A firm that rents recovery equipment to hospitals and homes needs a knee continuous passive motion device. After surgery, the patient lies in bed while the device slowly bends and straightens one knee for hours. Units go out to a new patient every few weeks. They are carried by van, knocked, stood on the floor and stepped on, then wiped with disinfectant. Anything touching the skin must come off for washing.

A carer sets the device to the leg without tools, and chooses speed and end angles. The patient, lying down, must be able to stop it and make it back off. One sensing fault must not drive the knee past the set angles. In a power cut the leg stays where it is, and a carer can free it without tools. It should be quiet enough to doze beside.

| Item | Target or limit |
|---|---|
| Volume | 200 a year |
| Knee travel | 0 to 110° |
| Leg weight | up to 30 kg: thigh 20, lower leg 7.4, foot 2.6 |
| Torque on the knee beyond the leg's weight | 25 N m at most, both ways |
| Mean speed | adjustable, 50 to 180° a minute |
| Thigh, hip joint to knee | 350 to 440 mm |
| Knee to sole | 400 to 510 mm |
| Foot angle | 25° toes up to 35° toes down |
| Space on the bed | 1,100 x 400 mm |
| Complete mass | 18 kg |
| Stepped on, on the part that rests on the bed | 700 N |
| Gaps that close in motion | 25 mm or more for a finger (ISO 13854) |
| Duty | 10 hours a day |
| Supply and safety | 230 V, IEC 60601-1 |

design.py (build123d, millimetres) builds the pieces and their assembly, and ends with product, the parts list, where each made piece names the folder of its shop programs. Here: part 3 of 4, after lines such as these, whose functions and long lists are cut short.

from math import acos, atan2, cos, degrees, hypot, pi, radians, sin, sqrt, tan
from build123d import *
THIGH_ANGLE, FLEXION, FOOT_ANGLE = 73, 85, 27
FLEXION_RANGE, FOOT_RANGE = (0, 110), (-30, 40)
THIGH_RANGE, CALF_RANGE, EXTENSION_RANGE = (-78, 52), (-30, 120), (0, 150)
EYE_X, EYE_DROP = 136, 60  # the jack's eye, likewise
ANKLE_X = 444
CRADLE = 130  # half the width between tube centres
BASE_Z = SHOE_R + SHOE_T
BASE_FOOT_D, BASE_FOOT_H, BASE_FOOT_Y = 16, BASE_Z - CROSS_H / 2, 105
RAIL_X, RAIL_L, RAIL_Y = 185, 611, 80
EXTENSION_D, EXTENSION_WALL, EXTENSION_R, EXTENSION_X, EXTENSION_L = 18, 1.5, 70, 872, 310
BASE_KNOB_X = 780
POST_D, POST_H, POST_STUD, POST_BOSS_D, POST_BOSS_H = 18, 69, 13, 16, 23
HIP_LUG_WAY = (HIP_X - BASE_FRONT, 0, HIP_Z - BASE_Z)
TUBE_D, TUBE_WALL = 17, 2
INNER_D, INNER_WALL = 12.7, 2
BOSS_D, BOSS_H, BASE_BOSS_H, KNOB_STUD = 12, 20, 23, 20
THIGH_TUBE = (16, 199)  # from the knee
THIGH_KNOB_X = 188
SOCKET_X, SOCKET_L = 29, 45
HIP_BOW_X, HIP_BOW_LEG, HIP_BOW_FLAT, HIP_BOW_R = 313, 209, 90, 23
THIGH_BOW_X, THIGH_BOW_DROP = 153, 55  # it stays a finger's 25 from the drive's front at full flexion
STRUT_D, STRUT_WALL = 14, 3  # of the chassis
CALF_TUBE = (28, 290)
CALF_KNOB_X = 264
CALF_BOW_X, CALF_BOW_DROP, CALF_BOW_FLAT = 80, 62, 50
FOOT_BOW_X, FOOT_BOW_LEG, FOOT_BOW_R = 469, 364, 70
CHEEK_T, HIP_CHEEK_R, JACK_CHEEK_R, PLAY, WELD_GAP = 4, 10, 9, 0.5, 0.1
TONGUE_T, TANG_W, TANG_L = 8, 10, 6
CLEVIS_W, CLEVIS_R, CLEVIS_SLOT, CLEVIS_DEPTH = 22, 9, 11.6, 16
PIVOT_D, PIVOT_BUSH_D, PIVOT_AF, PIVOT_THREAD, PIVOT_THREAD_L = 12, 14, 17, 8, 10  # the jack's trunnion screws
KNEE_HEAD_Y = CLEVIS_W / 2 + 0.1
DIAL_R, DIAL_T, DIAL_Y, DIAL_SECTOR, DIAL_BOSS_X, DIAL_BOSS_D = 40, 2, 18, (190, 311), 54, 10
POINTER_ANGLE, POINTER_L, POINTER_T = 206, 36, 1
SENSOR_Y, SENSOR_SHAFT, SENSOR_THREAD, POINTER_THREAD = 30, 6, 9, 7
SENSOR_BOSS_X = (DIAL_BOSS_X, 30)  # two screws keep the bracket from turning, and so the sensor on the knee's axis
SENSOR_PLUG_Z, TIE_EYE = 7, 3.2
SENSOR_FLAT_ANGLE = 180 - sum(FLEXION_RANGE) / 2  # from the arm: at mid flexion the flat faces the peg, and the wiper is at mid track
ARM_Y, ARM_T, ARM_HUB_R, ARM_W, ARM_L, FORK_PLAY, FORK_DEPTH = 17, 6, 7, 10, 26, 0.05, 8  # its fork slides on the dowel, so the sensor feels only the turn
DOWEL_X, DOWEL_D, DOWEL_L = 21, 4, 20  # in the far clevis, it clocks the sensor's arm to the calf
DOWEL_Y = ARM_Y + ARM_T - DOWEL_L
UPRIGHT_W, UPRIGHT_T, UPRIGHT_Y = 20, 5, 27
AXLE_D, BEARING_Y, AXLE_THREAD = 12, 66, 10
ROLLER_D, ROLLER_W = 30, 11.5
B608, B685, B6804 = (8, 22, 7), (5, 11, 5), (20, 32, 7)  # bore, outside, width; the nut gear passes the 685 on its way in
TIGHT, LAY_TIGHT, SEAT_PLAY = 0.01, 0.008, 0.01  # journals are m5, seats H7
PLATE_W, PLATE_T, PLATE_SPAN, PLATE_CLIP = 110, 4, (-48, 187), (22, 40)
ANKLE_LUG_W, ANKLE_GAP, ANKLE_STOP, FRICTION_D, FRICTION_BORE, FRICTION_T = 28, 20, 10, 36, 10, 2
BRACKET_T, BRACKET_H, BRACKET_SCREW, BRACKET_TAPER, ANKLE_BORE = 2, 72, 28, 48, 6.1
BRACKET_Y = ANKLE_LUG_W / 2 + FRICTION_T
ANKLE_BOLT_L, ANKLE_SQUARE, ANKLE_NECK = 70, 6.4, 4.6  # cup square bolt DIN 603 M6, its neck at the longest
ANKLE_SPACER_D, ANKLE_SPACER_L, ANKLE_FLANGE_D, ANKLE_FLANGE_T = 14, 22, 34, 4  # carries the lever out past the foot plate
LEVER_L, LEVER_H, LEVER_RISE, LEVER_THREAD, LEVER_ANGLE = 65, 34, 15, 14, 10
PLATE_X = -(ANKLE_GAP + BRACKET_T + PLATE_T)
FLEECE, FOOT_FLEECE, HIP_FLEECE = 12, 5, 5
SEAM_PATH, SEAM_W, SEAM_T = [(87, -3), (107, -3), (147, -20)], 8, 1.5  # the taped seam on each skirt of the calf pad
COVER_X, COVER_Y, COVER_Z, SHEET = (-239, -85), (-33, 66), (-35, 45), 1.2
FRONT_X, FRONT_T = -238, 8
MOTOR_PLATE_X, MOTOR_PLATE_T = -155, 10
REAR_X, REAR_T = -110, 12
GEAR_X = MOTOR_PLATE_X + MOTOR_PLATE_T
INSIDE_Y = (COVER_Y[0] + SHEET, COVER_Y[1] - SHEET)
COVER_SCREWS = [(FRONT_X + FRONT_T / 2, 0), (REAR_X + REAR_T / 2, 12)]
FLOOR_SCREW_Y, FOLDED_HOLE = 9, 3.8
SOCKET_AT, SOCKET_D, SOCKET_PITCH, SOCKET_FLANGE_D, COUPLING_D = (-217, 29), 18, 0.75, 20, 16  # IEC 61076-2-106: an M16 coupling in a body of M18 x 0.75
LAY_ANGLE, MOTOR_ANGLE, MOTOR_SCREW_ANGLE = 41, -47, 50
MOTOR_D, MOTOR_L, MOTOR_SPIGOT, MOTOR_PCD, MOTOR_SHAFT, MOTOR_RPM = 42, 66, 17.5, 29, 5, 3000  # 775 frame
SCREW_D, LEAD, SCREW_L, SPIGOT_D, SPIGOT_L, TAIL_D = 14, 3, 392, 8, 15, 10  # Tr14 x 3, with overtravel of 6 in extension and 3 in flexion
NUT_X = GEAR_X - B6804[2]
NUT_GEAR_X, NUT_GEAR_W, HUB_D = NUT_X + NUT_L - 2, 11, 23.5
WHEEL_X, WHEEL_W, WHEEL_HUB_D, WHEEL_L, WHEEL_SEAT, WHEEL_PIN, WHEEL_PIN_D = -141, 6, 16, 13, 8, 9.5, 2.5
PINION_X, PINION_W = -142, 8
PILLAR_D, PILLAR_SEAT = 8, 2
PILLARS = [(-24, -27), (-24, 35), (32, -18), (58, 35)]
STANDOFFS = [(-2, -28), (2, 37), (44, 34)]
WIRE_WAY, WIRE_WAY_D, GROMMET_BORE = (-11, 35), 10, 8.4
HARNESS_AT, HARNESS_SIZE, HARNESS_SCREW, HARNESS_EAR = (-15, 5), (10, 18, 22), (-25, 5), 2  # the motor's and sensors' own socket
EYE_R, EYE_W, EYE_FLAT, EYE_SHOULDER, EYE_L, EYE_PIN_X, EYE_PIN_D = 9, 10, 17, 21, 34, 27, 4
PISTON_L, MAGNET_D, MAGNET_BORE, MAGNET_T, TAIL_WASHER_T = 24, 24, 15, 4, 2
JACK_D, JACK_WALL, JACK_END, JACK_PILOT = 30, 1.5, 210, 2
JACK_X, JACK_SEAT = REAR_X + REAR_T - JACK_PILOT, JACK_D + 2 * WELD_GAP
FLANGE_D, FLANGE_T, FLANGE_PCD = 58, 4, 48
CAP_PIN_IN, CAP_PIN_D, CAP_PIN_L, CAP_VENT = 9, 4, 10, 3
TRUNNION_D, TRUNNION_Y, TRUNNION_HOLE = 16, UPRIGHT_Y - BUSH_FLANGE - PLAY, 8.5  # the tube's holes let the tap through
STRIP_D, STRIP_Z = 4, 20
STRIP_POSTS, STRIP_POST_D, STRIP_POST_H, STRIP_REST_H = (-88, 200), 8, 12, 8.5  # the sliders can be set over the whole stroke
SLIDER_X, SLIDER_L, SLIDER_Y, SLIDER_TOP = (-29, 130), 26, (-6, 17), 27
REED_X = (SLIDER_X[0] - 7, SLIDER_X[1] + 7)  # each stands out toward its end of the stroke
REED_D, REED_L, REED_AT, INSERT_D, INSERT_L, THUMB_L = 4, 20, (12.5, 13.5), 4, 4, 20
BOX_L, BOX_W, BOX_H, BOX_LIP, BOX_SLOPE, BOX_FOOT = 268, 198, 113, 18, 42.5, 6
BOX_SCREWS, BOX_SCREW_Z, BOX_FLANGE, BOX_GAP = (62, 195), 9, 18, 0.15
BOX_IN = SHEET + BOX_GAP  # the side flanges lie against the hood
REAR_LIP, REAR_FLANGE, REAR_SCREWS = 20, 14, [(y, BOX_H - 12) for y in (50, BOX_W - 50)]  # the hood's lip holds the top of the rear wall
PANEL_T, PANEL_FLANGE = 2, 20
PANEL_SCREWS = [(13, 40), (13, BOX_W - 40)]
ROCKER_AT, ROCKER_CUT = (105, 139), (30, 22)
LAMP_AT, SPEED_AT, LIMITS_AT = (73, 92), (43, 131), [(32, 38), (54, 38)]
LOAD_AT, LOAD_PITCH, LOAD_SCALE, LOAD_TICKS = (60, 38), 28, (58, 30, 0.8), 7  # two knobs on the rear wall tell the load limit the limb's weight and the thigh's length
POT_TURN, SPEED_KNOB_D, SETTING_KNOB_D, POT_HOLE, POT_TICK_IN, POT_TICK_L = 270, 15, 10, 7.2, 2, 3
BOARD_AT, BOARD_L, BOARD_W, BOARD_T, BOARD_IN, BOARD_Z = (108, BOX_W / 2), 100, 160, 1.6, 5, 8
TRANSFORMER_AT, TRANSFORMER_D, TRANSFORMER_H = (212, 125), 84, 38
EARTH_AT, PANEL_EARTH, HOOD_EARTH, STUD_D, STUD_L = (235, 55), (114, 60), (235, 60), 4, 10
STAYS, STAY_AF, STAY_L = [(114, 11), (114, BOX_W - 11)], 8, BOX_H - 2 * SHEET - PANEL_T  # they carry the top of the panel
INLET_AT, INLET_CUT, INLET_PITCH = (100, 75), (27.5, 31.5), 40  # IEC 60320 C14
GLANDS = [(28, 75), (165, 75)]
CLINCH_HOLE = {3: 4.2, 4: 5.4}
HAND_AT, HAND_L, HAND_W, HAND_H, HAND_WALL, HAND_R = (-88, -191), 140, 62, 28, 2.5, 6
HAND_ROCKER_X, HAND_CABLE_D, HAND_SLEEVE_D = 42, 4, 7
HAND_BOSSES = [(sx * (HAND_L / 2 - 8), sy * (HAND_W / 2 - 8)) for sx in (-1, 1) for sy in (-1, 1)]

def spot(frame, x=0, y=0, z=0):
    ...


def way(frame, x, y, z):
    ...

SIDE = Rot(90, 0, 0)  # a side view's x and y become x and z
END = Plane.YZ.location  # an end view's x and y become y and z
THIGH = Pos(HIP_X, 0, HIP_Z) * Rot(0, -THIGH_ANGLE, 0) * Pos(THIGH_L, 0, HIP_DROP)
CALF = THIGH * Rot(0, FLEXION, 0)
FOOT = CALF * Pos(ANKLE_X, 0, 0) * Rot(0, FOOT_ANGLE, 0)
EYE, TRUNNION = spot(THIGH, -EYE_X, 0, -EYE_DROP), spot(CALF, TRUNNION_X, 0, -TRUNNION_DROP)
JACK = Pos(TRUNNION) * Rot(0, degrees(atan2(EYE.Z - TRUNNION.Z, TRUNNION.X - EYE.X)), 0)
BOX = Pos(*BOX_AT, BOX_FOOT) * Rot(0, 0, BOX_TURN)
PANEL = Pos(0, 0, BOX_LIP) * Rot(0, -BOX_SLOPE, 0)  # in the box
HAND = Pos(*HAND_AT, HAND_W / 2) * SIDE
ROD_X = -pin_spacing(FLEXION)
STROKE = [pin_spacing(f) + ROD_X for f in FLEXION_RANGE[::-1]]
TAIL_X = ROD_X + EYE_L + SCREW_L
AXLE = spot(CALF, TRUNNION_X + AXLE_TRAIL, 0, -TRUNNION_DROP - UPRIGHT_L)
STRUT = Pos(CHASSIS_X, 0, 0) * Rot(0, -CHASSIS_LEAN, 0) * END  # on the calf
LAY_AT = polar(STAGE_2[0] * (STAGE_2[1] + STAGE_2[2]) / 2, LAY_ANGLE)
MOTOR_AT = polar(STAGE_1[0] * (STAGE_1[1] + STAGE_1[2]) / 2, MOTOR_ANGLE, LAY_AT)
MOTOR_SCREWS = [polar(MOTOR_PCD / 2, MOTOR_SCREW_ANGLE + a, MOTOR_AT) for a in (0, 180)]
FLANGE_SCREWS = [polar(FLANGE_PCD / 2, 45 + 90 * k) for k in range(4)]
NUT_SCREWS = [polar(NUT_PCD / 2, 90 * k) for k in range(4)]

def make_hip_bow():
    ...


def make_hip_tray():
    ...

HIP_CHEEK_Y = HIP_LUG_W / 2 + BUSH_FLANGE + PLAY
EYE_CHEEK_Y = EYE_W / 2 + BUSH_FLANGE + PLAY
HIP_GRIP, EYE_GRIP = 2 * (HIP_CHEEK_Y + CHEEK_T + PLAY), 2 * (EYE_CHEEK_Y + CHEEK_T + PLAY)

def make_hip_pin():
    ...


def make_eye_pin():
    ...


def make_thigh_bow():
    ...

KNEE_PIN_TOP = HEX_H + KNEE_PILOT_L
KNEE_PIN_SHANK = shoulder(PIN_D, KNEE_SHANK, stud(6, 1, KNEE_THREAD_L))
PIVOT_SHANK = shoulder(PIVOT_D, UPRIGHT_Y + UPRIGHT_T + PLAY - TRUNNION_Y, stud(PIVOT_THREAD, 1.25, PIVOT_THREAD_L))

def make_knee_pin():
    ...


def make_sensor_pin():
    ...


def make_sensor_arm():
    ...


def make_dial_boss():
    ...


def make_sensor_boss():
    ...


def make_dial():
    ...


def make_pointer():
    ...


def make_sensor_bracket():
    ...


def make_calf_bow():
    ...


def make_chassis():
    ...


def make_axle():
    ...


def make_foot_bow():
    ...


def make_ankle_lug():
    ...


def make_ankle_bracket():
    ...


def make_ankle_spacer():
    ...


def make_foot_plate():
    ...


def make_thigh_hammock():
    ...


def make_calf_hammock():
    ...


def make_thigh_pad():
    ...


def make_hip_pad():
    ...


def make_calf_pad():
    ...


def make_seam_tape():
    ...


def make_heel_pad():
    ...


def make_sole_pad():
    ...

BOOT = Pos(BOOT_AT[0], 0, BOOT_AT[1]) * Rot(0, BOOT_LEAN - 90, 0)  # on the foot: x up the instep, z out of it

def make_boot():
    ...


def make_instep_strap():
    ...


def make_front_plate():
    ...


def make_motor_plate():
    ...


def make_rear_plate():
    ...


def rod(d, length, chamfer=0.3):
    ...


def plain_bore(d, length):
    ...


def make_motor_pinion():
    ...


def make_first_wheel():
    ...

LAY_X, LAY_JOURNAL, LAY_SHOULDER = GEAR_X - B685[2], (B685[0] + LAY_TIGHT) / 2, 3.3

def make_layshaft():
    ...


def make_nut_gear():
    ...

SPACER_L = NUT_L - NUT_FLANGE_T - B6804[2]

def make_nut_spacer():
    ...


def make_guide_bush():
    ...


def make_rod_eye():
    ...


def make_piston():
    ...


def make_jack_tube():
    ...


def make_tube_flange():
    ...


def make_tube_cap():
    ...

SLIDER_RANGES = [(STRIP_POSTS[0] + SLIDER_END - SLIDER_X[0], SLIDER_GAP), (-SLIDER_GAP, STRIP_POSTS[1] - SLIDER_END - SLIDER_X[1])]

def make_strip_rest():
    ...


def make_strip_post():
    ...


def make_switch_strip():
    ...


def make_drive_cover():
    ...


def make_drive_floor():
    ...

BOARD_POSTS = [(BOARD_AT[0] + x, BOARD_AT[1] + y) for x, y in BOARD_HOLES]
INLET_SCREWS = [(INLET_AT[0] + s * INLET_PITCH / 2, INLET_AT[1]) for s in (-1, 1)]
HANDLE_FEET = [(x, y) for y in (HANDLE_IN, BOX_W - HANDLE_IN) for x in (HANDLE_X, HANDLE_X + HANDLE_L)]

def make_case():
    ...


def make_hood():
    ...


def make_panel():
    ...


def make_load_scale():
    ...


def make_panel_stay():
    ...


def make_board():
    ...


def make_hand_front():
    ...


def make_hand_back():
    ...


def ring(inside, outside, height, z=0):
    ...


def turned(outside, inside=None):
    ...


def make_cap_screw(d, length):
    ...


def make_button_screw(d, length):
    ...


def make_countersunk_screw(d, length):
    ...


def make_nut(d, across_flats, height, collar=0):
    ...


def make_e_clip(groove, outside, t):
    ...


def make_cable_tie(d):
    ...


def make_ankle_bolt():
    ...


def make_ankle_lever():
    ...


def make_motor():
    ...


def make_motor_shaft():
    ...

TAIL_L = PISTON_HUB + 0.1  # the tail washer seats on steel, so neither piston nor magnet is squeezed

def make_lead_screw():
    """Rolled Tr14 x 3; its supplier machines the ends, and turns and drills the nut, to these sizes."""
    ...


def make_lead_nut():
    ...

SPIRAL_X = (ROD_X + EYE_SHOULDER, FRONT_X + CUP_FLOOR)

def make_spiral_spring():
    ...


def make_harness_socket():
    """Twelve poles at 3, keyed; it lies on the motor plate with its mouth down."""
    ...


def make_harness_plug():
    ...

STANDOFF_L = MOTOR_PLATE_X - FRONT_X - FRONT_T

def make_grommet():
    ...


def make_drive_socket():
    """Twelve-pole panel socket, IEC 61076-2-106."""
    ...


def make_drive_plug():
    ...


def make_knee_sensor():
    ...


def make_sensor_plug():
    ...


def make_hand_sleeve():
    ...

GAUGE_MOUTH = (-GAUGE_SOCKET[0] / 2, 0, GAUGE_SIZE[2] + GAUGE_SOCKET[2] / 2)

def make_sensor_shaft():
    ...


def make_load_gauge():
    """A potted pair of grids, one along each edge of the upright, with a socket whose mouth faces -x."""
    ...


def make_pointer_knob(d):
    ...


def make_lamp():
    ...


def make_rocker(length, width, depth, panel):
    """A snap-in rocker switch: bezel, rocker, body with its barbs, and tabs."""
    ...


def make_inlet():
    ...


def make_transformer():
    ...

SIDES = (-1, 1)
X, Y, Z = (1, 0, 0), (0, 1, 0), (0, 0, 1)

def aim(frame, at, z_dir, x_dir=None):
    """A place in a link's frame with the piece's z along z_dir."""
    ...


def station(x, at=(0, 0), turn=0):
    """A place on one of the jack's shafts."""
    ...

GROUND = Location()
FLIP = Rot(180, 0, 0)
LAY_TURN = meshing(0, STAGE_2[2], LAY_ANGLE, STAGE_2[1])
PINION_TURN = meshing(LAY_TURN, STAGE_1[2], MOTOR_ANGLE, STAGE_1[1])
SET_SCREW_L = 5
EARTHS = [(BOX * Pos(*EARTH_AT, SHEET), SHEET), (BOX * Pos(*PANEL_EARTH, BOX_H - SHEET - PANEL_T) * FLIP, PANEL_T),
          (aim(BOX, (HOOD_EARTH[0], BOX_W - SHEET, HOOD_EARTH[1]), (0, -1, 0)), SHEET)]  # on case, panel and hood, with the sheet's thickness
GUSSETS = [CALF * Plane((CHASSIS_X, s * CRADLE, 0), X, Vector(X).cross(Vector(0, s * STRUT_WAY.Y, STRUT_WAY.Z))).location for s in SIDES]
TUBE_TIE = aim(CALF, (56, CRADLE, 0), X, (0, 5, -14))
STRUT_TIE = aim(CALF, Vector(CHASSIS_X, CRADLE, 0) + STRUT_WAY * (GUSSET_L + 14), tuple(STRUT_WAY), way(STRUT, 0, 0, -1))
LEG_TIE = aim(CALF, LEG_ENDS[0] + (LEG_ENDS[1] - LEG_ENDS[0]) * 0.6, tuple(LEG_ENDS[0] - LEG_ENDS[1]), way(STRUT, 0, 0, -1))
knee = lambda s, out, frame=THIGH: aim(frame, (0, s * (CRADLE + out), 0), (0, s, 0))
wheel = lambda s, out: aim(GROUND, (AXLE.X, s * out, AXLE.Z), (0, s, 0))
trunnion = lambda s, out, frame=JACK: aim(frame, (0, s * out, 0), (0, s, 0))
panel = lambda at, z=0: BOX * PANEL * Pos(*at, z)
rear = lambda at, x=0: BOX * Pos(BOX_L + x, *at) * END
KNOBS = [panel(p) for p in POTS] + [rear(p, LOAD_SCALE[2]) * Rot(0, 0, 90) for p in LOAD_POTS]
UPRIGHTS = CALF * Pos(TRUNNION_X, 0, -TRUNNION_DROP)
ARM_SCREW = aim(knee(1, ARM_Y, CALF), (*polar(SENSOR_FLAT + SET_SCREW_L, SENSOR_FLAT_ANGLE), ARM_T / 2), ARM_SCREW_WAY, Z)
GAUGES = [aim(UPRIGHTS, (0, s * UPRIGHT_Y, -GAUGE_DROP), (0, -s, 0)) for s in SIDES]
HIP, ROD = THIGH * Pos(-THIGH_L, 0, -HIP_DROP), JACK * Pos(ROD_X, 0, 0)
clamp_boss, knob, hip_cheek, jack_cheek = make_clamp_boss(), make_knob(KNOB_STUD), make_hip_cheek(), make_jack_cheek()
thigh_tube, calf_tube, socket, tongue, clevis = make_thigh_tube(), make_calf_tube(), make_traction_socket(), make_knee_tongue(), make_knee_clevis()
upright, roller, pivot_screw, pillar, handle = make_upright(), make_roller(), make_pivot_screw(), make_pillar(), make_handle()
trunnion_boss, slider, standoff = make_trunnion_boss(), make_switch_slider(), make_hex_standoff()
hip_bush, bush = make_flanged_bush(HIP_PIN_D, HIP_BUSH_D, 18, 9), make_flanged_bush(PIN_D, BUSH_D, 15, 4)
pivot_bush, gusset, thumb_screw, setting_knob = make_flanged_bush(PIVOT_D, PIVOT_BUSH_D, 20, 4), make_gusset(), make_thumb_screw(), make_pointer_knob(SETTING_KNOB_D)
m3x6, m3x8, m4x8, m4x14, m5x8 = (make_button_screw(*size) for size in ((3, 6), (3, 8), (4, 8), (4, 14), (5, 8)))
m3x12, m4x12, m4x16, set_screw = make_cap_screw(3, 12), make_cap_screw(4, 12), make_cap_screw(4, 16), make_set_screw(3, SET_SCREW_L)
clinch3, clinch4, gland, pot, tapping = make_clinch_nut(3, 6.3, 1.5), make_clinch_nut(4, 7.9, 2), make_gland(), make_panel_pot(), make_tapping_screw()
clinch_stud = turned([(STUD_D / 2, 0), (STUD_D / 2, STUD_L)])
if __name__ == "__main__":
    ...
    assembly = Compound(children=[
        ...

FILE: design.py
        THIGH * Pos(-HIP_BOW_X, 0, 0) * make_hip_bow(),  # Hip bow-1
        *[HIP * Pos(0, s * (HIP_CHEEK_Y + CHEEK_T / 2), 0) * SIDE * hip_cheek for s in SIDES],  # Hip cheek
        THIGH * make_hip_tray(),  # Hip tray-1
        HIP * SIDE * make_hip_pin(),  # Hip pin-1
        *[aim(HIP, (0, s * (HIP_GRIP / 2 + 0.05), 0), (0, s, 0)) * make_e_clip(8, 16, 1) for s in SIDES],  # Hip clip
        THIGH * make_hip_pad(),  # Hip pad-1

        *[aim(THIGH, (-THIGH_TUBE[0], s * CRADLE, 0), (-1, 0, 0), (0, 0, -1)) * thigh_tube for s in SIDES],  # Thigh tube
        *[THIGH * Pos(0, s * CRADLE, 0) * SIDE * tongue for s in SIDES],  # Knee tongue
        *[aim(THIGH, (-SOCKET_X, s * CRADLE, TUBE_D), (-1, 0, 0)) * socket for s in SIDES],  # Traction socket
        THIGH * Pos(-THIGH_BOW_X, 0, 0) * END * make_thigh_bow(),  # Thigh bow-1
        *[THIGH * Pos(-EYE_X, s * (EYE_CHEEK_Y + CHEEK_T / 2), -EYE_DROP) * SIDE * jack_cheek for s in SIDES],  # Jack cheek
        *[THIGH * Pos(-THIGH_KNOB_X, s * CRADLE, 0) * FLIP * clamp_boss for s in SIDES],  # Clamp boss
        *[THIGH * Pos(-THIGH_KNOB_X, s * CRADLE, -INNER_D / 2 - KNOB_STUD) * FLIP * knob for s in SIDES],  # Thigh knob
        *[aim(THIGH, (0, s * CRADLE + t * TONGUE_T / 2, 0), (0, t, 0)) * bush for s in SIDES for t in SIDES],  # Knee bush
        knee(-1, 0) * Pos(-DIAL_BOSS_X, 0, 0) * make_dial_boss(),  # Dial boss-1
        knee(-1, DIAL_Y) * make_dial(),  # Dial-1
        *[knee(1, 0) * Pos(-x, 0, 0) * make_sensor_boss() for x in SENSOR_BOSS_X],  # Sensor boss
        knee(1, SENSOR_Y) * make_sensor_bracket(),  # Sensor bracket-1
        *[knee(s, out + DIAL_T) * Pos(-x, 0, 0) * m4x8 for s, out, xs in ((-1, DIAL_Y, [DIAL_BOSS_X]), (1, SENSOR_Y, SENSOR_BOSS_X)) for x in xs],  # Dial screw
        knee(1, SENSOR_Y + DIAL_T) * make_knee_sensor(),  # Knee sensor-1
        aim(THIGH, (0, CRADLE + SENSOR_Y + DIAL_T + SENSOR_PLUG_Z, -15), (0, 0, -1)) * make_sensor_plug(),  # Sensor plug-1
        knee(1, SENSOR_Y - 5) * make_nut(10, 16, 5),  # Sensor nut-1
        aim(THIGH, (-EYE_X, 0, -EYE_DROP), Y) * make_eye_pin(),  # Eye pin-1
        *[aim(THIGH, (-EYE_X, s * (EYE_GRIP / 2 + 0.05), -EYE_DROP), (0, s, 0), Z) * make_e_clip(6, 12, 0.7) for s in SIDES],  # Eye clip
        THIGH * make_thigh_hammock(),  # Thigh hammock-1
        THIGH * make_thigh_pad(),  # Thigh pad-1

        *[aim(CALF, (CALF_TUBE[0], s * CRADLE, 0), X, (0, s, 0)) * calf_tube for s in SIDES],  # Calf tube
        *[knee(s, 0, CALF) * clevis for s in SIDES],  # Knee clevis
        CALF * Pos(CALF_BOW_X, 0, 0) * END * make_calf_bow(),  # Calf bow-1
        CALF * STRUT * make_chassis(),  # Chassis-1
        *[place * gusset for place in GUSSETS],  # Gusset
        *[UPRIGHTS * Pos(0, s * (UPRIGHT_Y + UPRIGHT_T / 2), 0) * SIDE * upright for s in SIDES],  # Upright
        wheel(1, 0) * make_axle(),  # Axle-1
        *[knee(s, 0, CALF) * Pos(CALF_KNOB_X, 0, 0) * clamp_boss for s in SIDES],  # Clamp boss
        *[knee(s, INNER_D / 2 + KNOB_STUD, CALF) * Pos(CALF_KNOB_X, 0, 0) * knob for s in SIDES],  # Calf knob
        knee(-1, KNEE_HEAD_Y, CALF) * make_knee_pin(),  # Knee pin-1
        knee(1, KNEE_HEAD_Y, CALF) * make_sensor_pin(),  # Sensor pin-1
        *[knee(s, -CLEVIS_W / 2, CALF) * FLIP * make_nut(6, 10, 5.2, 1.8) for s in SIDES],  # Knee nut
        knee(-1, KNEE_HEAD_Y + KNEE_PIN_TOP) * Rot(0, 0, POINTER_ANGLE) * make_pointer(),  # Pointer-1
        knee(-1, KNEE_HEAD_Y + KNEE_PIN_TOP + POINTER_T) * make_button_screw(4, 6),  # Pointer screw-1
        knee(1, SENSOR_Y + DIAL_T, CALF) * Rot(0, 0, SENSOR_FLAT_ANGLE) * make_sensor_shaft(),  # Sensor shaft-1
        knee(1, ARM_Y, CALF) * make_sensor_arm(),  # Sensor arm-1
        ARM_SCREW * set_screw,  # Sensor set screw-1
        knee(1, DOWEL_Y, CALF) * Pos(DOWEL_X, 0, 0) * turned(rod(DOWEL_D + TIGHT, DOWEL_L, 0.4)),  # Sensor dowel-1
        *[place * make_load_gauge() for place in GAUGES],  # Load gauge
        *[aim(place, GAUGE_MOUTH, (-1, 0, 0)) * make_sensor_plug() for place in GAUGES],  # Gauge plug
        *[trunnion(s, UPRIGHT_Y, UPRIGHTS) * FLIP * pivot_bush for s in SIDES],  # Trunnion bush
        *[wheel(s, BEARING_Y) * ring(B608[0], 12.5, B608[2]) for s in SIDES],  # Roller bearing inner
        *[wheel(s, BEARING_Y) * ring(12.7, *B608[1:]) for s in SIDES],  # Roller bearing outer
        *[wheel(s, BEARING_Y) * roller for s in SIDES],  # Roller
        *[wheel(s, BEARING_Y + B608[2]) * ring(5.3, 10, 1) for s in SIDES],  # Axle washer
        *[wheel(s, BEARING_Y + B608[2] + 1) * m5x8 for s in SIDES],  # Axle screw
        TUBE_TIE * make_cable_tie(TUBE_D),  # Tube tie-1
        *[place * make_cable_tie(STRUT_D) for place in (STRUT_TIE, LEG_TIE)],  # Strut tie
        CALF * make_calf_hammock(),  # Calf hammock-1
        CALF * make_calf_pad(),  # Calf pad-1
        *[CALF * Pos(0, s * (CRADLE + 2 * FLEECE + SEAM_T / 2), 0) * SIDE * make_seam_tape() for s in SIDES],  # Seam tape

        CALF * Pos(FOOT_BOW_X, 0, 0) * Rot(0, 0, 90) * make_foot_bow(),  # Foot bow-1
        CALF * Pos(ANKLE_X, 0, 0) * SIDE * make_ankle_lug(),  # Ankle lug-1
        *[aim(FOOT, (0, s * ANKLE_LUG_W / 2, 0), (0, s, 0)) * ring(FRICTION_BORE, FRICTION_D, FRICTION_T) for s in SIDES],  # Friction washer
        CALF * Pos(FOOT_BOW_X, 0, 0) * FLIP * make_heel_pad(),  # Heel pad-1
        FOOT * make_ankle_bracket(),  # Ankle bracket-1
        FOOT * Pos(0, -BRACKET_Y - BRACKET_T, 0) * SIDE * make_ankle_bolt(),  # Ankle bolt-1
        aim(FOOT, (0, BRACKET_Y + BRACKET_T, 0), Y) * make_ankle_spacer(),  # Ankle spacer-1

        aim(FOOT, (0, BRACKET_Y + BRACKET_T + ANKLE_SPACER_L, 0), Y, Z) * Rot(0, 0, LEVER_ANGLE) * make_ankle_lever(),  # Ankle lever-1
        aim(FOOT, (PLATE_X + PLATE_T, 0, 0), (-1, 0, 0), (0, -1, 0)) * make_foot_plate(),  # Foot plate-1
        *[aim(FOOT, (-ANKLE_GAP, 0, s * BRACKET_SCREW), X) * clinch4 for s in SIDES],  # Plate nut
        *[aim(FOOT, (PLATE_X, 0, s * BRACKET_SCREW), (-1, 0, 0)) * make_countersunk_screw(4, 8) for s in SIDES],  # Plate screw
        FOOT * Pos(PLATE_X, 0, 0) * make_sole_pad(),  # Sole pad-1
        FOOT * BOOT * make_boot(),  # Boot-1
        FOOT * BOOT * make_instep_strap(),  # Instep strap-1

        station(MOTOR_PLATE_X) * make_motor_plate(),  # Motor plate-1
        station(REAR_X) * make_rear_plate(),  # Rear plate-1
        station(FRONT_X) * make_front_plate(),  # Front plate-1
        station(FRONT_X) * make_guide_bush(),  # Guide bush-1
        station(SPIRAL_X[0]) * make_spiral_spring(),  # Spiral spring-1
        station(MOTOR_PLATE_X, HARNESS_AT) * make_harness_socket(),  # Harness socket-1
        station(MOTOR_PLATE_X, HARNESS_AT) * make_harness_plug(),  # Harness plug-1
        station(MOTOR_PLATE_X - HARNESS_EAR, HARNESS_SCREW) * FLIP * m4x8,  # Harness screw-1
        *[place * make_grommet() for place in (station(MOTOR_PLATE_X, WIRE_WAY) * FLIP, station(REAR_X + REAR_T, WIRE_WAY))],  # Grommet
        *[station(GEAR_X - PILLAR_SEAT, p) * pillar for p in PILLARS],  # Pillar
        *[station(MOTOR_PLATE_X, p) * FLIP * m4x16 for p in PILLARS],  # Pillar screw
        *[station(REAR_X + REAR_T, p) * m4x16 for p in PILLARS],  # Pillar screw
        *[station(MOTOR_PLATE_X, p) * FLIP * standoff for p in STANDOFFS],  # Standoff
        *[station(FRONT_X, p) * FLIP * m4x14 for p in STANDOFFS],  # Front screw
        station(MOTOR_PLATE_X, MOTOR_AT, MOTOR_SCREW_ANGLE) * make_motor(),  # Motor-1
        station(MOTOR_PLATE_X, MOTOR_AT) * make_motor_shaft(),  # Motor shaft-1
        *[station(GEAR_X, p) * m4x14 for p in MOTOR_SCREWS],  # Motor screw
        station(PINION_X, MOTOR_AT, PINION_TURN) * make_motor_pinion(),  # Motor pinion-1
        station(LAY_X, LAY_AT, LAY_TURN) * make_layshaft(),  # Layshaft-1
        station(WHEEL_X, LAY_AT, LAY_TURN) * make_first_wheel(),  # First wheel-1
        station(WHEEL_X + WHEEL_PIN, LAY_AT, LAY_TURN) * Rot(0, 90, 0) * Pos(0, 0, -7) * turned(rod(WHEEL_PIN_D + 0.08, 14), plain_bore(1.5, 14)),  # Wheel pin-1
        *[station(x, LAY_AT) * ring(B685[0], 6.9, B685[2]) for x in (LAY_X, REAR_X)],  # Lay bearing inner
        *[station(x, LAY_AT) * ring(7.1, *B685[1:]) for x in (LAY_X, REAR_X)],  # Lay bearing outer
        station(NUT_X) * make_lead_nut(),  # Lead nut-1
        station(NUT_GEAR_X) * make_nut_gear(),  # Nut gear-1
        station(GEAR_X) * make_nut_spacer(),  # Nut spacer-1
        *[station(GEAR_X + SPACER_L, p) * FLIP * m3x12 for p in NUT_SCREWS],  # Nut screw
        *[station(x) * ring(B6804[0], 23.8, B6804[2]) for x in (NUT_X, REAR_X)],  # Nut bearing inner
        *[station(x) * ring(24, *B6804[1:]) for x in (NUT_X, REAR_X)],  # Nut bearing outer
        station(ROD_X + EYE_L, turn=90) * make_lead_screw(),  # Lead screw-1
        station(ROD_X, turn=90) * make_rod_eye(),  # Rod eye-1
        ROD * Pos(EYE_PIN_X, 6, 0) * SIDE * turned(rod(EYE_PIN_D + 0.08, 12, 0.4), plain_bore(2.4, 12)),  # Eye dowel-1
        *[aim(ROD, (0, s * EYE_W / 2, 0), (0, s, 0)) * bush for s in SIDES],  # Eye bush
        station(TAIL_X) * make_piston(),  # Piston-1
        station(TAIL_X + PISTON_L) * ring(MAGNET_BORE, MAGNET_D, MAGNET_T),  # Magnet-1
        station(TAIL_X + TAIL_L) * ring(5.5, 18, TAIL_WASHER_T),  # Tail washer-1
        station(TAIL_X + TAIL_L + TAIL_WASHER_T) * make_cap_screw(5, 12),  # Tail screw-1
        station(JACK_X) * make_jack_tube(),  # Jack tube-1
        station(REAR_X + REAR_T) * make_tube_flange(),  # Tube flange-1
        *[station(REAR_X + REAR_T + FLANGE_T, p) * m4x12 for p in FLANGE_SCREWS],  # Flange screw
        *[trunnion(s, 0) * trunnion_boss for s in SIDES],  # Trunnion boss
        *[trunnion(s, UPRIGHT_Y + UPRIGHT_T + PLAY) * pivot_screw for s in SIDES],  # Pivot screw
        station(JACK_END) * make_tube_cap(),  # Tube cap-1
        JACK * Pos(JACK_END - CAP_PIN_IN, 0, -JACK_D / 2) * turned(rod(CAP_PIN_D + 0.08, CAP_PIN_L, 0.4), plain_bore(2.4, CAP_PIN_L)),  # Cap pin-1
        JACK * Pos(STRIP_POSTS[0], 0, JACK_D / 2) * make_strip_post(),  # Strip post-1
        JACK * Pos(STRIP_POSTS[1], 0, JACK_D / 2) * make_strip_rest(),  # Strip rest-1
        station(sum(STRIP_POSTS) / 2, (0, STRIP_Z)) * make_switch_strip(),  # Switch strip-1
        station(SLIDER_X[0]) * slider,  # Extension slider-1
        station(SLIDER_X[1]) * slider,  # Flexion slider-1
        *[aim(JACK, (x, SLIDER_Y[1], STRIP_Z), Y) * ring(3, INSERT_D, INSERT_L, -INSERT_L) for x in SLIDER_X],  # Slider insert
        *[aim(JACK, (x, STRIP_D / 2 + THUMB_L, STRIP_Z), Y) * thumb_screw for x in SLIDER_X],  # Slider screw
        *[station(x - REED_L / 2, REED_AT) * turned(rod(REED_D, REED_L)) for x in REED_X],  # Reed switch
        JACK * Pos(STRIP_POSTS[0], 0, STRIP_Z + STRIP_D / 2 + SET_SCREW_L) * set_screw,  # Strip screw-1
        JACK * make_drive_cover(),  # Drive cover-1
        JACK * Pos(0, 0, COVER_Z[0]) * make_drive_floor(),  # Drive floor-1
        *[aim(JACK, (x, y, z), (0, s, 0)) * m3x6 for x, z in COVER_SCREWS for y, s in zip(COVER_Y, SIDES)],  # Cover screw
        *[JACK * Pos(x, FLOOR_SCREW_Y, COVER_Z[0]) * FLIP * m3x6 for x, _ in COVER_SCREWS],  # Cover screw
        JACK * Pos(SOCKET_AT[0], COVER_Y[0], SOCKET_AT[1]) * SIDE * make_drive_socket(),  # Drive socket-1
        JACK * Pos(SOCKET_AT[0], INSIDE_Y[0] + 3, SOCKET_AT[1]) * SIDE * make_nut(SOCKET_D, 21, 3),  # Socket nut-1
        JACK * Pos(SOCKET_AT[0], COVER_Y[0], SOCKET_AT[1]) * SIDE * make_drive_plug(),  # Drive plug-1

        BOX * make_case(),  # Case-1
        BOX * make_hood(),  # Hood-1
        BOX * make_panel(),  # Panel-1
        *[BOX * Pos(x, y, 0) * turned([(7, -BOX_FOOT), (8, 0)]) for x in (32, BOX_L - 22) for y in (16, BOX_W - 16)],  # Box foot
        *[aim(BOX, (x, BOX_W / 2 + s * (BOX_W / 2 - BOX_IN - SHEET), BOX_SCREW_Z), (0, -s, 0)) * clinch3 for x in BOX_SCREWS for s in SIDES],  # Hood nut
        *[aim(BOX, (x, BOX_W / 2 + s * BOX_W / 2, BOX_SCREW_Z), (0, s, 0)) * m3x6 for x in BOX_SCREWS for s in SIDES],  # Hood screw
        *[rear(p, -SHEET) * FLIP * clinch3 for p in REAR_SCREWS],  # Rear nut
        *[rear(p, SHEET) * m3x6 for p in REAR_SCREWS],  # Rear screw
        *[BOX * Pos(*p, SHEET + PANEL_T) * clinch3 for p in PANEL_SCREWS],  # Panel nut
        *[BOX * Pos(*p, 0) * FLIP * m3x6 for p in PANEL_SCREWS],  # Panel screw
        *[panel(p) * handle for p in HANDLE_FEET[::2]],  # Handle
        *[panel(p, -PANEL_T) * FLIP * m4x8 for p in HANDLE_FEET],  # Handle screw
        panel(ROCKER_AT) * make_rocker(ROCKER_CUT[0] - 0.2, ROCKER_CUT[1] - 0.2, 18, PANEL_T),  # Mains switch-1
        panel(LAMP_AT, -PANEL_T - 1) * make_lamp(),  # Lamp-1
        rear(LOAD_AT) * make_load_scale(),  # Load scale-1
        *[place * Pos(0, 0, -PANEL_T) * pot for place in KNOBS],  # Panel pot
        *[place * make_nut(7, 10, 2) for place in KNOBS],  # Pot nut
        KNOBS[0] * Pos(0, 0, 3) * make_pointer_knob(SPEED_KNOB_D),  # Speed knob-1
        *[place * Pos(0, 0, 3) * setting_knob for place in KNOBS[1:]],  # Setting knob
        *[BOX * Pos(*p, 0) * ring(3, CLINCH_HOLE[3], BOARD_Z) for p in BOARD_POSTS],  # Board standoff
        BOX * Pos(*BOARD_AT, BOARD_Z) * make_board(),  # Board-1
        *[BOX * Pos(*p, BOARD_Z + BOARD_T) * m3x6 for p in BOARD_POSTS],  # Board screw
        BOX * Pos(*TRANSFORMER_AT, SHEET) * make_transformer(),  # Transformer-1
        BOX * Pos(*TRANSFORMER_AT, 0) * FLIP * make_button_screw(5, 12),  # Transformer screw-1
        *[BOX * Pos(*p, BOX_H - SHEET) * FLIP * clinch_stud for p in STAYS],  # Stay stud
        *[BOX * Pos(*p, SHEET) * make_panel_stay() for p in STAYS],  # Panel stay
        *[BOX * Pos(*p, 0) * FLIP * m4x8 for p in STAYS],  # Stay screw
        *[place * Pos(0, 0, -t) * clinch_stud for place, t in EARTHS],  # Earth stud
        *[place * ring(4.3, 9, 0.8) for place, _ in EARTHS],  # Earth tag
        *[place * Pos(0, 0, 0.8) * make_nut(4, 7, 3.2, 1.8) for place, _ in EARTHS],  # Earth nut
        rear(INLET_AT) * make_inlet(),  # Inlet-1
        *[rear(p, -SHEET) * FLIP * clinch3 for p in INLET_SCREWS],  # Inlet nut
        *[rear(p, 3) * m3x8 for p in INLET_SCREWS],  # Inlet screw
        *[rear(p) * gland for p in GLANDS],  # Gland
        *[rear(p, -SHEET) * FLIP * make_nut(12, 17, 5) for p in GLANDS],  # Gland nut

        HAND * FLIP * make_hand_back(),  # Hand back-1
        HAND * make_hand_front(),  # Hand front-1
        HAND * Pos(HAND_ROCKER_X, 0, HAND_H / 2 - 0.8) * make_rocker(19, 12.7, 11, HAND_WALL - 0.8),  # Hand rocker-1
        aim(HAND, (HAND_L / 2, 0, 0), X) * make_hand_sleeve(),  # Hand sleeve-1
        *[HAND * Pos(*p, -3) * FLIP * tapping for p in HAND_BOSSES],  # Hand screw
    ])

    # ------------------------------------------------------------ the product
    def made(material, finish, *names):
        return {n: {"folder": n.lower().replace(" ", "_"), "material": material, "finish": finish} for n in names}

    def bought(name, *names, **more):
        return {n: {"bought": name, **more} for n in names}

    def thread(male, d, pitch, z0, z1, at=(0, 0)):
        return {"male": male, "d": d, "pitch": pitch, "from": [*at, z0], "to": [*at, z1]}

    def copies(name, *numbers):
        return [f"{name}-{n}" for n in numbers or (1,)]

    def pair(name):
        return copies(name, 1, 2)

    def four(name):
        return copies(name, 1, 2, 3, 4)

    def six(name):
        return copies(name, *range(1, 7))

    def one(*names):
        return [f"{n}-1" for n in names]

    def joined(how, these, those):
        """Each of these to its partner among those, or all of them to one."""
        return [[a, b, how] for a, b in zip(these, those * len(these) if len(those) == 1 else those)]

    def put(names, direction=None, travel=30, **more):
        return {"put": names, **({"from": direction, "travel": travel} if direction is not None else {}), **more}

    def each_side(names, frame=GROUND, out=1, travel=30):
        """A near and a far copy, each from its own side."""
        return [put([n], way(frame, 0, s * out, 0), travel) for n, s in zip(names, SIDES * len(names))]

    def group(name, *steps):
        return {"group": name, "steps": list(steps)}

    BLACK, RED, BEIGE, PILE, ZINC = "#17161a paint", "#c8323c paint", "#ded3b6 paint", "#f4f1ea fabric", "zinc steel"
    S235, S355, FREE, STAINLESS = "mild steel S235", "structural steel S355", "free-cutting steel 11SMnPb30", "stainless steel 304"
    pieces = {
        **made(S235, BLACK, "Base bow", "Cross member", "Rail", "Hip lug", "Base boss", "Extension", "Post boss", "Knee tongue", "Knee clevis",
               "Traction socket", "Jack cheek", "Clamp boss", "Dial boss", "Sensor boss", "Calf bow", "Axle"),
        **made(S355, BLACK, "Thigh tube", "Calf tube", "Thigh bow", "Chassis", "Gusset", "Upright"),
        **made(S355, "chrome", "Hip bow", "Foot bow"),
        **made(S235, "chrome", "Hip cheek", "Hip tray", "Ankle lug"),
        **made(FREE, "chrome", "Post"),
        **made(FREE, ZINC, "Hip pin", "Eye pin", "Knee pin", "Sensor pin", "Pivot screw", "Pillar", "Rod eye", "Ankle spacer"),
        **made(STAINLESS, "polished stainless steel", "Jack tube", "Tube flange", "Trunnion boss", "Strip post", "Strip rest", "Switch strip"),
        **made("steel C45", "blackened steel", "Layshaft", "Nut gear"),
        **made("brass C360", "brass", "Motor pinion", "Nut spacer"),
        **made("acetal (POM)", "white plastic", "Roller", "First wheel", "Guide bush", "Piston"),
        **made("aluminium 6061-T6", BLACK, "Front plate"),
        **made("aluminium 6061-T6", "aluminium", "Motor plate", "Rear plate", "Tube cap", "Panel stay", "Sensor arm"),
        **made("aluminium 5052-H32", "aluminium", "Dial", "Sensor bracket", "Foot plate", "Panel", "Load scale"),
        **made("spring steel", "blackened steel", "Pointer"),
        **made(S235, ZINC, "Ankle bracket"),
        **made("steel DC01", RED, "Drive cover", "Drive floor"),
        **made("steel DC01", BEIGE, "Case", "Hood"),
        **made(S235, BLACK, "Handle"),
        **made("rubber", "black rubber", "Base sleeve", "Base shoe", "Extension foot"),
        **made("felt", PILE, "Hip pad", "Thigh pad", "Calf pad", "Heel pad", "Sole pad", "Boot"),  # polyester fleece on a woven back
        **made("fabric", "#efe8d6 fabric", "Instep strap", "Seam tape"),
        **made("fabric", "#1c1b1e fabric", "Thigh hammock", "Calf hammock"),
        **made("PA12", "#c4c2bd plastic", "Hand front", "Hand back"),
        **made("FR4", "green", "Board"),
        "Extension slider": {"folder": "switch_slider", "material": "PA12", "finish": "#8a2a32 plastic"},
        "Flexion slider": {"folder": "switch_slider", "material": "PA12", "finish": "#b4b2b4 plastic"},
        **bought("ISO7380 M3x6", "Cover screw", "Hood screw", "Rear screw", "Panel screw", "Board screw", finish=ZINC),
        **bought("ISO7380 M3x8", "Inlet screw", finish=ZINC),
        **bought("ISO7380 M4x6", "Pointer screw", finish=ZINC),
        **bought("ISO7380 M4x8", "Buffer screw", "Dial screw", "Handle screw", "Stay screw", "Harness screw", finish=ZINC),
        **bought("ISO7380 M4x14", "Front screw", "Motor screw", finish=ZINC),
        **bought("ISO7380 M5x8", "Axle screw", finish=ZINC),
        **bought("ISO7380 M5x12", "Transformer screw", finish=ZINC),
        **bought("ISO4762 M3x12", "Nut screw"),
        **bought("ISO4762 M4x12", "Flange screw"),
        **bought("ISO4762 M4x16", "Pillar screw"),
        **bought("ISO4762 M5x12", "Tail screw"),
        **bought("ISO10642 M4x8", "Plate screw", finish=ZINC),
        **bought(f"ISO4026 M3x{SET_SCREW_L}", "Strip screw", "Sensor set screw"),
        **bought("TAPPING 2.9x9.5", "Hand screw"),
        **bought("ISO7040 M6", "Knee nut"),
        **bought("ISO10511 M4", "Earth nut"),
        **bought("ISO4035 M10x0.75", "Sensor nut"),
        **bought("ISO7089 M5", "Axle washer"),
        **bought("spring pin ISO 8752 2.5 x 14", "Wheel pin", material="spring steel", finish="blackened steel", grams=0.4),
        **bought("spring pin ISO 8752 4 x 12", "Eye dowel", material="spring steel", finish="blackened steel", grams=0.8),
        **bought("spring pin ISO 8752 4 x 10", "Cap pin", material="stainless steel", finish="steel", grams=0.7),
        **bought(f"ISO2338 {DOWEL_D}x{DOWEL_L}", "Sensor dowel"),
        **bought("DIN6799 8", "Hip clip"),
        **bought("DIN6799 6", "Eye clip"),
        **bought("CLINCH M3", "Hood nut", "Rear nut", "Panel nut", "Inlet nut"),
        **bought("CLINCH M4", "Plate nut"),
        **bought(f"STANDOFF M3x{BOARD_Z}", "Board standoff"),
        **bought(f"INSERT M3x{INSERT_L}", "Slider insert"),
        **bought(f"STUD M4x{STUD_L}", "Earth stud", "Stay stud"),
        **bought(f"FOOT {BASE_FOOT_D}x{BASE_FOOT_H}", "Base foot"),
        **bought(f"FOOT 16x{BOX_FOOT}", "Box foot"),
        **bought("GLAND M12", "Gland"),
        **bought("LED 5", "Lamp", finish="#7a1a1a plastic"),
        **bought("BEARING 608", "Roller bearing inner", "Roller bearing outer"),
        **bought("BEARING 685", "Lay bearing inner", "Lay bearing outer"),
        **bought("BEARING 6804", "Nut bearing inner", "Nut bearing outer"),
        **bought("polymer flanged plain bush 10 x 12 x 10, flange 18 x 1", "Hip bush", finish="dark grey plastic", grams=0.7),
        **bought("polymer flanged plain bush 8 x 10 x 5, flange 15 x 1", "Knee bush", "Eye bush", finish="dark grey plastic", grams=0.35),
        **bought("polymer flanged plain bush 12 x 14 x 5, flange 20 x 1", "Trunnion bush", finish="dark grey plastic", grams=0.5),
        **bought(f"star knob 30 with stud M6 x {KNOB_STUD}", "Base knob", "Thigh knob", "Calf knob", finish="black plastic", grams=14, threads=[thread(True, 6, 1, 0, -KNOB_STUD)]),
        **bought(f"adjustable clamping lever {LEVER_L} with M6 bush", "Ankle lever", finish="black plastic", grams=30, threads=[thread(False, 6, 1, 0, LEVER_THREAD)]),
        **bought(f"cup square bolt DIN 603 M6 x {ANKLE_BOLT_L}, 8.8", "Ankle bolt", material="steel", finish=ZINC, grams=18, threads=[thread(True, 6, 1, 18 - ANKLE_BOLT_L, -ANKLE_BOLT_L)]),
        **bought(f"knurled thumb screw DIN 653 M3 x {THUMB_L}", "Slider screw", material="stainless steel", finish="steel", grams=3, threads=[thread(True, 3, 0.5, 0, -THUMB_L)]),
        **bought("rubber buffer 12 x 12 with M4 insert", "Buffer", material="rubber", finish="black rubber", grams=4, threads=[thread(False, 4, 0.7, 0, 7)]),
        **bought(f"fibre friction washer {FRICTION_BORE} x {FRICTION_D} x {FRICTION_T}", "Friction washer", material="fibre", finish="#6b3a2a plastic", grams=2.5),
        # The tail washer lies against the magnet's pole, and must not be magnetic.
        **bought("washer ISO 7094 M5, 5.5 x 18 x 2, A2", "Tail washer", material=STAINLESS, finish="steel", grams=3.6),
        **bought(f"hexagon spacer M4 x {STANDOFF_L}, male and female", "Standoff", material="steel", finish=ZINC, grams=24,
                 threads=[thread(True, 4, 0.7, 0, -8), thread(False, 4, 0.7, STANDOFF_L, STANDOFF_L - 10)]),
        **bought("DC motor 24 V 30 W 3000 rpm, 42 x 66", "Motor", finish=ZINC, grams=330, threads=[thread(False, 4, 0.7, 0, -7, (s * MOTOR_PCD / 2, 0)) for s in SIDES]),
        **bought("DC motor 24 V 30 W 3000 rpm, 42 x 66", "Motor shaft", material="steel", finish="steel", grams=6),
        **bought("rolled lead screw Tr14 x 3 with bronze flange nut", "Lead screw", material="steel", finish="steel", grams=396,
                 threads=[thread(False, 5, 0.8, SCREW_L + TAIL_L, SCREW_L + TAIL_L - 12)]),
        **bought("rolled lead screw Tr14 x 3 with bronze flange nut", "Lead nut", material="bronze", finish="bronze", grams=80),
        **bought(f"cable grommet bush {WIRE_WAY_D} x {GROMMET_BORE} x {MOTOR_PLATE_T}", "Grommet", material="rubber", finish="black rubber", grams=0.4),
        **bought("telescopic spiral spring cover for lead screws, 15 x 300 x 30", "Spiral spring", material="stainless spring steel 301", finish="polished stainless steel", grams=120),
        **bought("wire socket 12-pole, pitch 3, 5 A, keyed, with foot", "Harness socket", finish="white plastic", grams=5),
        **bought("wire plug 12-pole, pitch 3, 5 A, keyed and latching", "Harness plug", finish="white plastic", grams=4),
        **bought("releasable cable tie 3.6 wide, with eye", "Tube tie", "Strut tie", finish="black plastic", grams=0.3, flexible=True),
        **bought("cable plug 3-pole, keyed and latching", "Sensor plug", "Gauge plug", finish="black plastic", grams=1.5),
        **bought("strain gauge sensor in a potted plastic case, half bridge 2 x 1 k, grids 14 apart, with 3-pole socket", "Load gauge", finish="black plastic", grams=3),
        **bought("cable sleeve with strain relief for 4 mm", "Hand sleeve", material="rubber", finish="#eadfc4 plastic", grams=0.7),
        **bought("ferrite ring magnet 24 x 15 x 4", "Magnet", finish="dark grey plastic", grams=5.5),
        **bought("reed switch 4 x 20, normally closed, 0.25 A, with coiled lead", "Reed switch", finish="black plastic", grams=2),
        **bought("panel socket 12-pole IEC 61076-2-106, 3 A", "Drive socket", finish="nickel", grams=10, threads=[thread(True, SOCKET_D, SOCKET_PITCH, 0, -8)]),
        **bought(f"lock nut M{SOCKET_D} x {SOCKET_PITCH}", "Socket nut", material="brass", finish="nickel", grams=3, threads=[thread(False, SOCKET_D, SOCKET_PITCH, 0, 3)]),
        **bought("cable plug 12-pole IEC 61076-2-106, 3 A, keyed", "Drive plug", finish="black plastic", grams=22),
        **bought("rotary potentiometer 10 k, conductive plastic, shaft 6 with flat to the peg at mid track", "Knee sensor", finish="#2a2024 plastic", grams=16, threads=[thread(True, 10, 0.75, 0, -8)]),
        **bought("rotary potentiometer 10 k, conductive plastic, shaft 6 with flat to the peg at mid track", "Sensor shaft", material="steel", finish="steel", grams=4),
        **bought("panel potentiometer 10 k, 16 mm", "Panel pot", finish="black plastic", grams=7, threads=[thread(True, 7, 0.75, 0, 5)]),
        **bought("potentiometer nut M7 x 0.75", "Pot nut", material="steel", finish=ZINC, grams=1, threads=[thread(False, 7, 0.75, 0, 2)]),
        **bought("push-on pointer knob 15 for shaft 6", "Speed knob", finish="black plastic", grams=2),
        **bought("push-on pointer knob 10 for shaft 6", "Setting knob", finish="black plastic", grams=1),
        **bought("snap-in rocker switch, two-pole, 250 V 10 A, 30 x 22", "Mains switch", finish="#2a1c1c plastic", grams=14),
        **bought("snap-in rocker switch stop - run - (start), 24 V 2 A, 19 x 13", "Hand rocker", finish="#e4e2dc plastic", grams=5),
        **bought("mains inlet IEC 60320 C14 with two fuses 5 x 20 T 0.5 A", "Inlet", finish="black plastic", grams=18),
        **bought("potted medical toroidal transformer 230 V to 18 V 63 VA with thermal fuse", "Transformer", finish="black plastic", grams=950, threads=[thread(False, 5, 0.8, 0, 14)]),
        **bought("ring terminal M4 for the earth wire", "Earth tag", material="copper", finish="tin", grams=0.4),
        **bought("gland lock nut M12 x 1.5", "Gland nut", finish="grey plastic", grams=1, threads=[thread(False, 12, 1.5, 0, 5)]),
    }
    pieces["Post"]["threads"] = [thread(True, 8, 1.25, -2.5, -POST_STUD)]
    pieces["Post boss"]["threads"] = [thread(False, 8, 1.25, POST_BOSS_H, EXTENSION_D / 2)]
    pieces["Knee clevis"]["threads"] = [thread(False, 6, 1, -CLEVIS_SLOT / 2, -CLEVIS_W / 2)]
    pieces["Trunnion boss"]["threads"] = [thread(False, PIVOT_THREAD, 1.25, TRUNNION_Y, JACK_D / 2)]
    for name, d, pitch, shank in (("Knee pin", 6, 1, KNEE_PIN_SHANK), ("Sensor pin", 6, 1, KNEE_PIN_SHANK), ("Pivot screw", PIVOT_THREAD, 1.25, PIVOT_SHANK)):
        pieces[name]["threads"] = [thread(True, d, pitch, shank[2][1], shank[0][1])]

    bodies = {
        "base": one("Base bow"),
        "extension": one("Extension", "Post boss", "Post") + pair("Extension foot"),
        "hip frame": one("Hip bow", "Hip tray", "Hip pin", "Hip pad") + pair("Hip cheek") + pair("Hip clip"),
        "thigh": [*pair("Thigh tube"), *pair("Knee tongue"), *pair("Traction socket"), *pair("Jack cheek"), *pair("Clamp boss"), *pair("Thigh knob"),
                  *four("Knee bush"), *pair("Sensor boss"), *copies("Dial screw", 1, 2, 3), *pair("Eye clip"),
                  *one("Thigh bow", "Dial boss", "Dial", "Sensor bracket", "Knee sensor", "Sensor nut", "Sensor plug", "Eye pin", "Thigh hammock", "Thigh pad")],
        "calf": [*pair("Calf tube"), *pair("Knee clevis"), *pair("Gusset"), *pair("Upright"), *copies("Clamp boss", 3, 4), *pair("Calf knob"), *pair("Knee nut"), *pair("Trunnion bush"),
                 *pair("Roller bearing inner"), *pair("Axle washer"), *pair("Axle screw"), *pair("Seam tape"), *pair("Load gauge"), *pair("Gauge plug"), *pair("Strut tie"),
                 *one("Calf bow", "Chassis", "Axle", "Knee pin", "Sensor pin", "Pointer", "Pointer screw", "Sensor shaft", "Sensor arm", "Sensor set screw",
                      "Sensor dowel", "Tube tie", "Calf hammock", "Calf pad")],
        "near roller": ["Roller-1", "Roller bearing outer-1"],
        "far roller": ["Roller-2", "Roller bearing outer-2"],
        "foot slide": one("Foot bow", "Ankle lug", "Heel pad") + pair("Friction washer"),
        "foot plate": one("Ankle bracket", "Ankle bolt", "Ankle spacer", "Ankle lever", "Foot plate", "Sole pad", "Boot", "Instep strap") + pair("Plate nut") + pair("Plate screw"),
        "jack": [*one("Motor plate", "Rear plate", "Front plate", "Guide bush", "Motor", "Jack tube", "Tube flange", "Tube cap", "Cap pin", "Switch strip",
                      "Strip post", "Strip rest", "Strip screw", "Drive cover", "Drive floor", "Drive socket", "Socket nut", "Drive plug", "Harness socket", "Harness plug", "Harness screw"),
                 *four("Pillar"), *copies("Pillar screw", *range(1, 9)), *copies("Standoff", 1, 2, 3), *copies("Front screw", 1, 2, 3), *pair("Motor screw"),
                 *pair("Lay bearing outer"), *pair("Nut bearing outer"), *four("Flange screw"), *pair("Trunnion boss"), *pair("Pivot screw"), *pair("Grommet"), *six("Cover screw")],
        "extension switch": ["Extension slider-1", "Slider insert-1", "Reed switch-1", "Slider screw-1"],
        "flexion switch": ["Flexion slider-1", "Slider insert-2", "Reed switch-2", "Slider screw-2"],
        "screw": one("Lead screw", "Rod eye", "Eye dowel", "Piston", "Magnet", "Tail washer", "Tail screw") + pair("Eye bush"),
        "nut": one("Lead nut", "Nut gear", "Nut spacer") + four("Nut screw") + pair("Nut bearing inner"),
        "layshaft": one("Layshaft", "First wheel", "Wheel pin") + pair("Lay bearing inner"),
        "rotor": one("Motor shaft", "Motor pinion"),
    }

    joins = [
        # TIG welds, made in jigs before the coat
        *joined("weld", pair("Cross member") + pair("Base boss") + one("Hip lug"), one("Base bow")),
        *[[r, c, "weld"] for r in pair("Rail") for c in pair("Cross member")],
        ["Post boss-1", "Extension-1", "weld"],
        *joined("weld", pair("Hip cheek") + one("Hip tray"), one("Hip bow")),
        *joined("weld", pair("Thigh tube") + pair("Jack cheek"), one("Thigh bow")),
        *joined("weld", pair("Knee tongue") + pair("Traction socket") + pair("Clamp boss") + one("Dial boss", "Sensor boss"), pair("Thigh tube") * 4),
        ["Sensor boss-2", "Thigh tube-2", "weld"],
        *joined("weld", pair("Calf tube") + pair("Gusset") + pair("Upright"), one("Chassis")),
        *joined("weld", pair("Calf tube"), one("Calf bow")),
        *joined("weld", pair("Knee clevis") + copies("Clamp boss", 3, 4) + pair("Gusset"), pair("Calf tube") * 3),
        *joined("weld", pair("Upright"), one("Axle")),
        ["Ankle lug-1", "Foot bow-1", "weld"],
        *joined("weld", one("Tube flange") + pair("Trunnion boss") + one("Strip post", "Strip rest"), one("Jack tube")),
        # bushes, bearings, pins and clinch parts
        *joined("press", pair("Hip bush"), one("Hip lug")),
        *joined("press", four("Knee bush"), copies("Knee tongue", 1, 1, 2, 2)),
        *joined("press", pair("Trunnion bush"), pair("Upright")),
        *joined("press", pair("Eye bush") + one("Eye dowel"), one("Rod eye")),
        *joined("press", pair("Roller bearing outer"), pair("Roller")),
        *joined("press", pair("Lay bearing inner") + one("Wheel pin"), one("Layshaft")),
        *joined("press", pair("Nut bearing inner"), one("Lead nut", "Nut gear")),
        ["Guide bush-1", "Front plate-1", "press"], ["Cap pin-1", "Tube cap-1", "press"], ["Cap pin-1", "Jack tube-1", "press"],
        ["Motor pinion-1", "Motor shaft-1", "press"], ["Sensor dowel-1", "Knee clevis-2", "press"],
        *joined("press", one("Drive plug", "Sensor plug", "Harness plug") + pair("Gauge plug"),
                one("Drive socket", "Knee sensor", "Harness socket") + pair("Load gauge")),  # the plugs are pushed home and locked
        *joined("press", pair("Plate nut"), one("Ankle bracket")),
        *joined("press", four("Hood nut") + pair("Rear nut") + six("Board standoff") + pair("Inlet nut") + one("Earth stud"), one("Case")),
        *joined("press", pair("Panel nut") + pair("Stay stud") + ["Earth stud-2"], one("Panel")),
        ["Earth stud-3", "Hood-1", "press"],
        *joined("press", pair("Slider insert"), one("Extension slider", "Flexion slider")),  # set in hot
        *joined("press", pair("Grommet"), one("Motor plate", "Rear plate")),
        *joined("press", one("Speed knob") + four("Setting knob"), copies("Panel pot", 1, 2, 3, 4, 5)),
        ["Mains switch-1", "Panel-1", "snap"], ["Hand rocker-1", "Hand front-1", "snap"],
        *joined("glue", four("Base sleeve"), one("Base bow")),
        *joined("glue", pair("Base shoe"), copies("Base sleeve", 3, 4)),
        *joined("glue", four("Base foot"), copies("Cross member", 1, 1, 2, 2)),
        *joined("glue", pair("Extension foot"), one("Extension")),
        *joined("glue", four("Box foot"), one("Case")),
        *joined("glue", pair("Friction washer"), one("Ankle lug")),
        *joined("glue", pair("Reed switch"), one("Extension slider", "Flexion slider")),
        *joined("glue", pair("Load gauge"), pair("Upright")),  # on bare steel, masked from the coat
        ["Lamp-1", "Panel-1", "glue"],
        ["Tube tie-1", "Calf tube-2", "tie"], *joined("tie", pair("Strut tie"), one("Chassis")),
        # no glue here: each hammock is looped round its tubes and closed with hook-and-loop tape
        *joined("glue", pair("Thigh tube"), one("Thigh hammock")),
        *joined("glue", pair("Calf tube"), one("Calf hammock")),
        # nor here: the fleece clings to hook tape on hammocks, hip tray, foot bow and foot plate, and comes off for washing
        *joined("glue", one("Hip pad", "Thigh pad", "Calf pad"), one("Hip tray", "Thigh hammock", "Calf hammock")),
        ["Heel pad-1", "Foot bow-1", "glue"], ["Sole pad-1", "Foot plate-1", "glue"], ["Boot-1", "Sole pad-1", "sew"], ["Instep strap-1", "Boot-1", "sew"],
        *joined("sew", pair("Seam tape"), one("Calf pad")),
    ]

    along_thigh, along_calf, along_jack = way(THIGH, *X), way(CALF, *X), way(JACK, *X)
    hinge = lambda name, on, moves, at, axis=Y, **more: {"name": name, "type": "hinge", "on": on, "moves": moves, "at": at, "axis": axis, **more}
    slide = lambda name, on, moves, at, axis, span, **more: {"name": name, "type": "slide", "on": on, "moves": moves, "at": at, "axis": axis, "range": list(span), **more}

    joints = [
        hinge("hip", "base", "hip frame", spot(HIP)),
        slide("thigh length", "hip frame", "thigh", spot(THIGH, -THIGH_KNOB_X), along_thigh, THIGH_RANGE, comes_out=True, holds_by=["Thigh knob-1", "Hip bow-1"]),
        hinge("knee", "thigh", "calf", spot(THIGH)),
        hinge("trunnion", "calf", "jack", TRUNNION),
        slide("stroke", "jack", "screw", spot(JACK, NUT_X), -along_jack, STROKE),
        hinge("nut", "jack", "nut", spot(JACK, NUT_X), along_jack),
        hinge("layshaft", "jack", "layshaft", spot(JACK, GEAR_X, *LAY_AT), along_jack),
        hinge("rotor", "jack", "rotor", spot(JACK, MOTOR_PLATE_X, *MOTOR_AT), along_jack),
        hinge("near roller", "calf", "near roller", spot(wheel(-1, BEARING_Y))),
        hinge("far roller", "calf", "far roller", spot(wheel(1, BEARING_Y))),
        slide("calf length", "calf", "foot slide", spot(CALF, CALF_KNOB_X), along_calf, CALF_RANGE, comes_out=True, holds_by=["Calf knob-1", "Foot bow-1"]),
        hinge("foot tilt", "foot slide", "foot plate", spot(FOOT), range=[a - FOOT_ANGLE for a in FOOT_RANGE], holds_by=["Friction washer-1", "Ankle bracket-1"]),
        slide("extension", "base", "extension", (BASE_KNOB_X, 0, BASE_Z), X, EXTENSION_RANGE, comes_out=True, holds_by=["Base knob-1", "Extension-1"]),
        *[slide(name, "jack", name, spot(JACK, x, 0, STRIP_Z), along_jack, span, holds_by=[f"Slider screw-{n}", "Switch strip-1"])
          for name, x, span, n in zip(("extension switch", "flexion switch"), SLIDER_X, SLIDER_RANGES, (1, 2))],
    ]

    up_thigh, up_calf, up_jack, up_panel = way(THIGH, *Z), way(CALF, *Z), way(JACK, *Z), way(BOX * PANEL, *Z)
    box_x, sole = way(BOX, *X), way(FOOT, -1, 0, 0)
    below, hipward, near = (0, 0, -1), (-1, 0, 0), (0, -1, 0)
    bearings = lambda name: [put([f"{name} inner-{n}", f"{name} outer-{n}"], along_jack * s) for n, s in zip((1, 2), SIDES)]  # pressed on by their inner rings
    # weldments are coated before anything is pressed in; post, pivot screws and the screws of axle and jack go in with thread locker
    order = [
        put(one("Base bow")), put(pair("Cross member"), X, 700), put(pair("Rail"), Z), put(one("Hip lug"), HIP_LUG_WAY), put(pair("Base boss"), Z),
        *each_side(pair("Hip bush")), put(four("Base sleeve"), in_place="wound"), put(pair("Base shoe") + four("Base foot"), below),
        group("extension", put(one("Extension")), put(one("Post boss"), Z)), put(["@extension"], X, 260),
        put(one("Post"), Z), put(pair("Extension foot"), below), put(pair("Base knob"), Z),

        group("calf frame", put(one("Chassis")), put(pair("Calf tube"), up_calf), put(one("Calf bow"), -up_calf), put(pair("Knee clevis"), -along_calf),
              *[put([n], way(place, -1, 1, 0)) for n, place in zip(pair("Gusset"), GUSSETS)], *each_side(copies("Clamp boss", 3, 4)), put(pair("Upright"), along_calf), put(one("Axle"), Y, 150), *each_side(pair("Trunnion bush"), out=-1, travel=8),
              put(one("Sensor dowel"), Y), *each_side(pair("Load gauge"), out=-1, travel=8),
              *[step for n, s in zip((1, 2), SIDES) for step in (
                  group(f"roller {n}", put([f"Roller-{n}"]), put([f"Roller bearing inner-{n}", f"Roller bearing outer-{n}"], (0, -s, 0))),
                  put([f"@roller {n}"], (0, s, 0)))],
              *each_side(pair("Axle washer")), *each_side(pair("Axle screw"))),
        {"put": ["@calf frame"], "path": [[RAIL_X - ROLLER_D - AXLE.X, 0, 0], [0, 0, 100]]},
        *each_side(four("Buffer"), out=-1), *each_side(four("Buffer screw")),

        group("thigh frames",
              group("thigh frame", put(one("Thigh bow")), put(pair("Thigh tube"), up_thigh), put(pair("Jack cheek"), along_thigh), put(pair("Knee tongue"), along_thigh),
                    put(pair("Traction socket"), up_thigh), put(pair("Clamp boss"), -up_thigh), put(one("Dial boss"), near), put(pair("Sensor boss"), Y), *each_side(four("Knee bush"))),
              put(["@thigh frame"]),
              group("hip frame", put(one("Hip bow")), put(pair("Hip cheek"), -along_thigh), put(one("Hip tray"), up_thigh)),
              put(["@hip frame"], -along_thigh, 140), put(pair("Thigh knob"), -up_thigh)),
        put(["@thigh frames"], hipward, 150),
        put(one("Hip pin"), Y, 60), put(pair("Hip clip"), -along_thigh, 12),
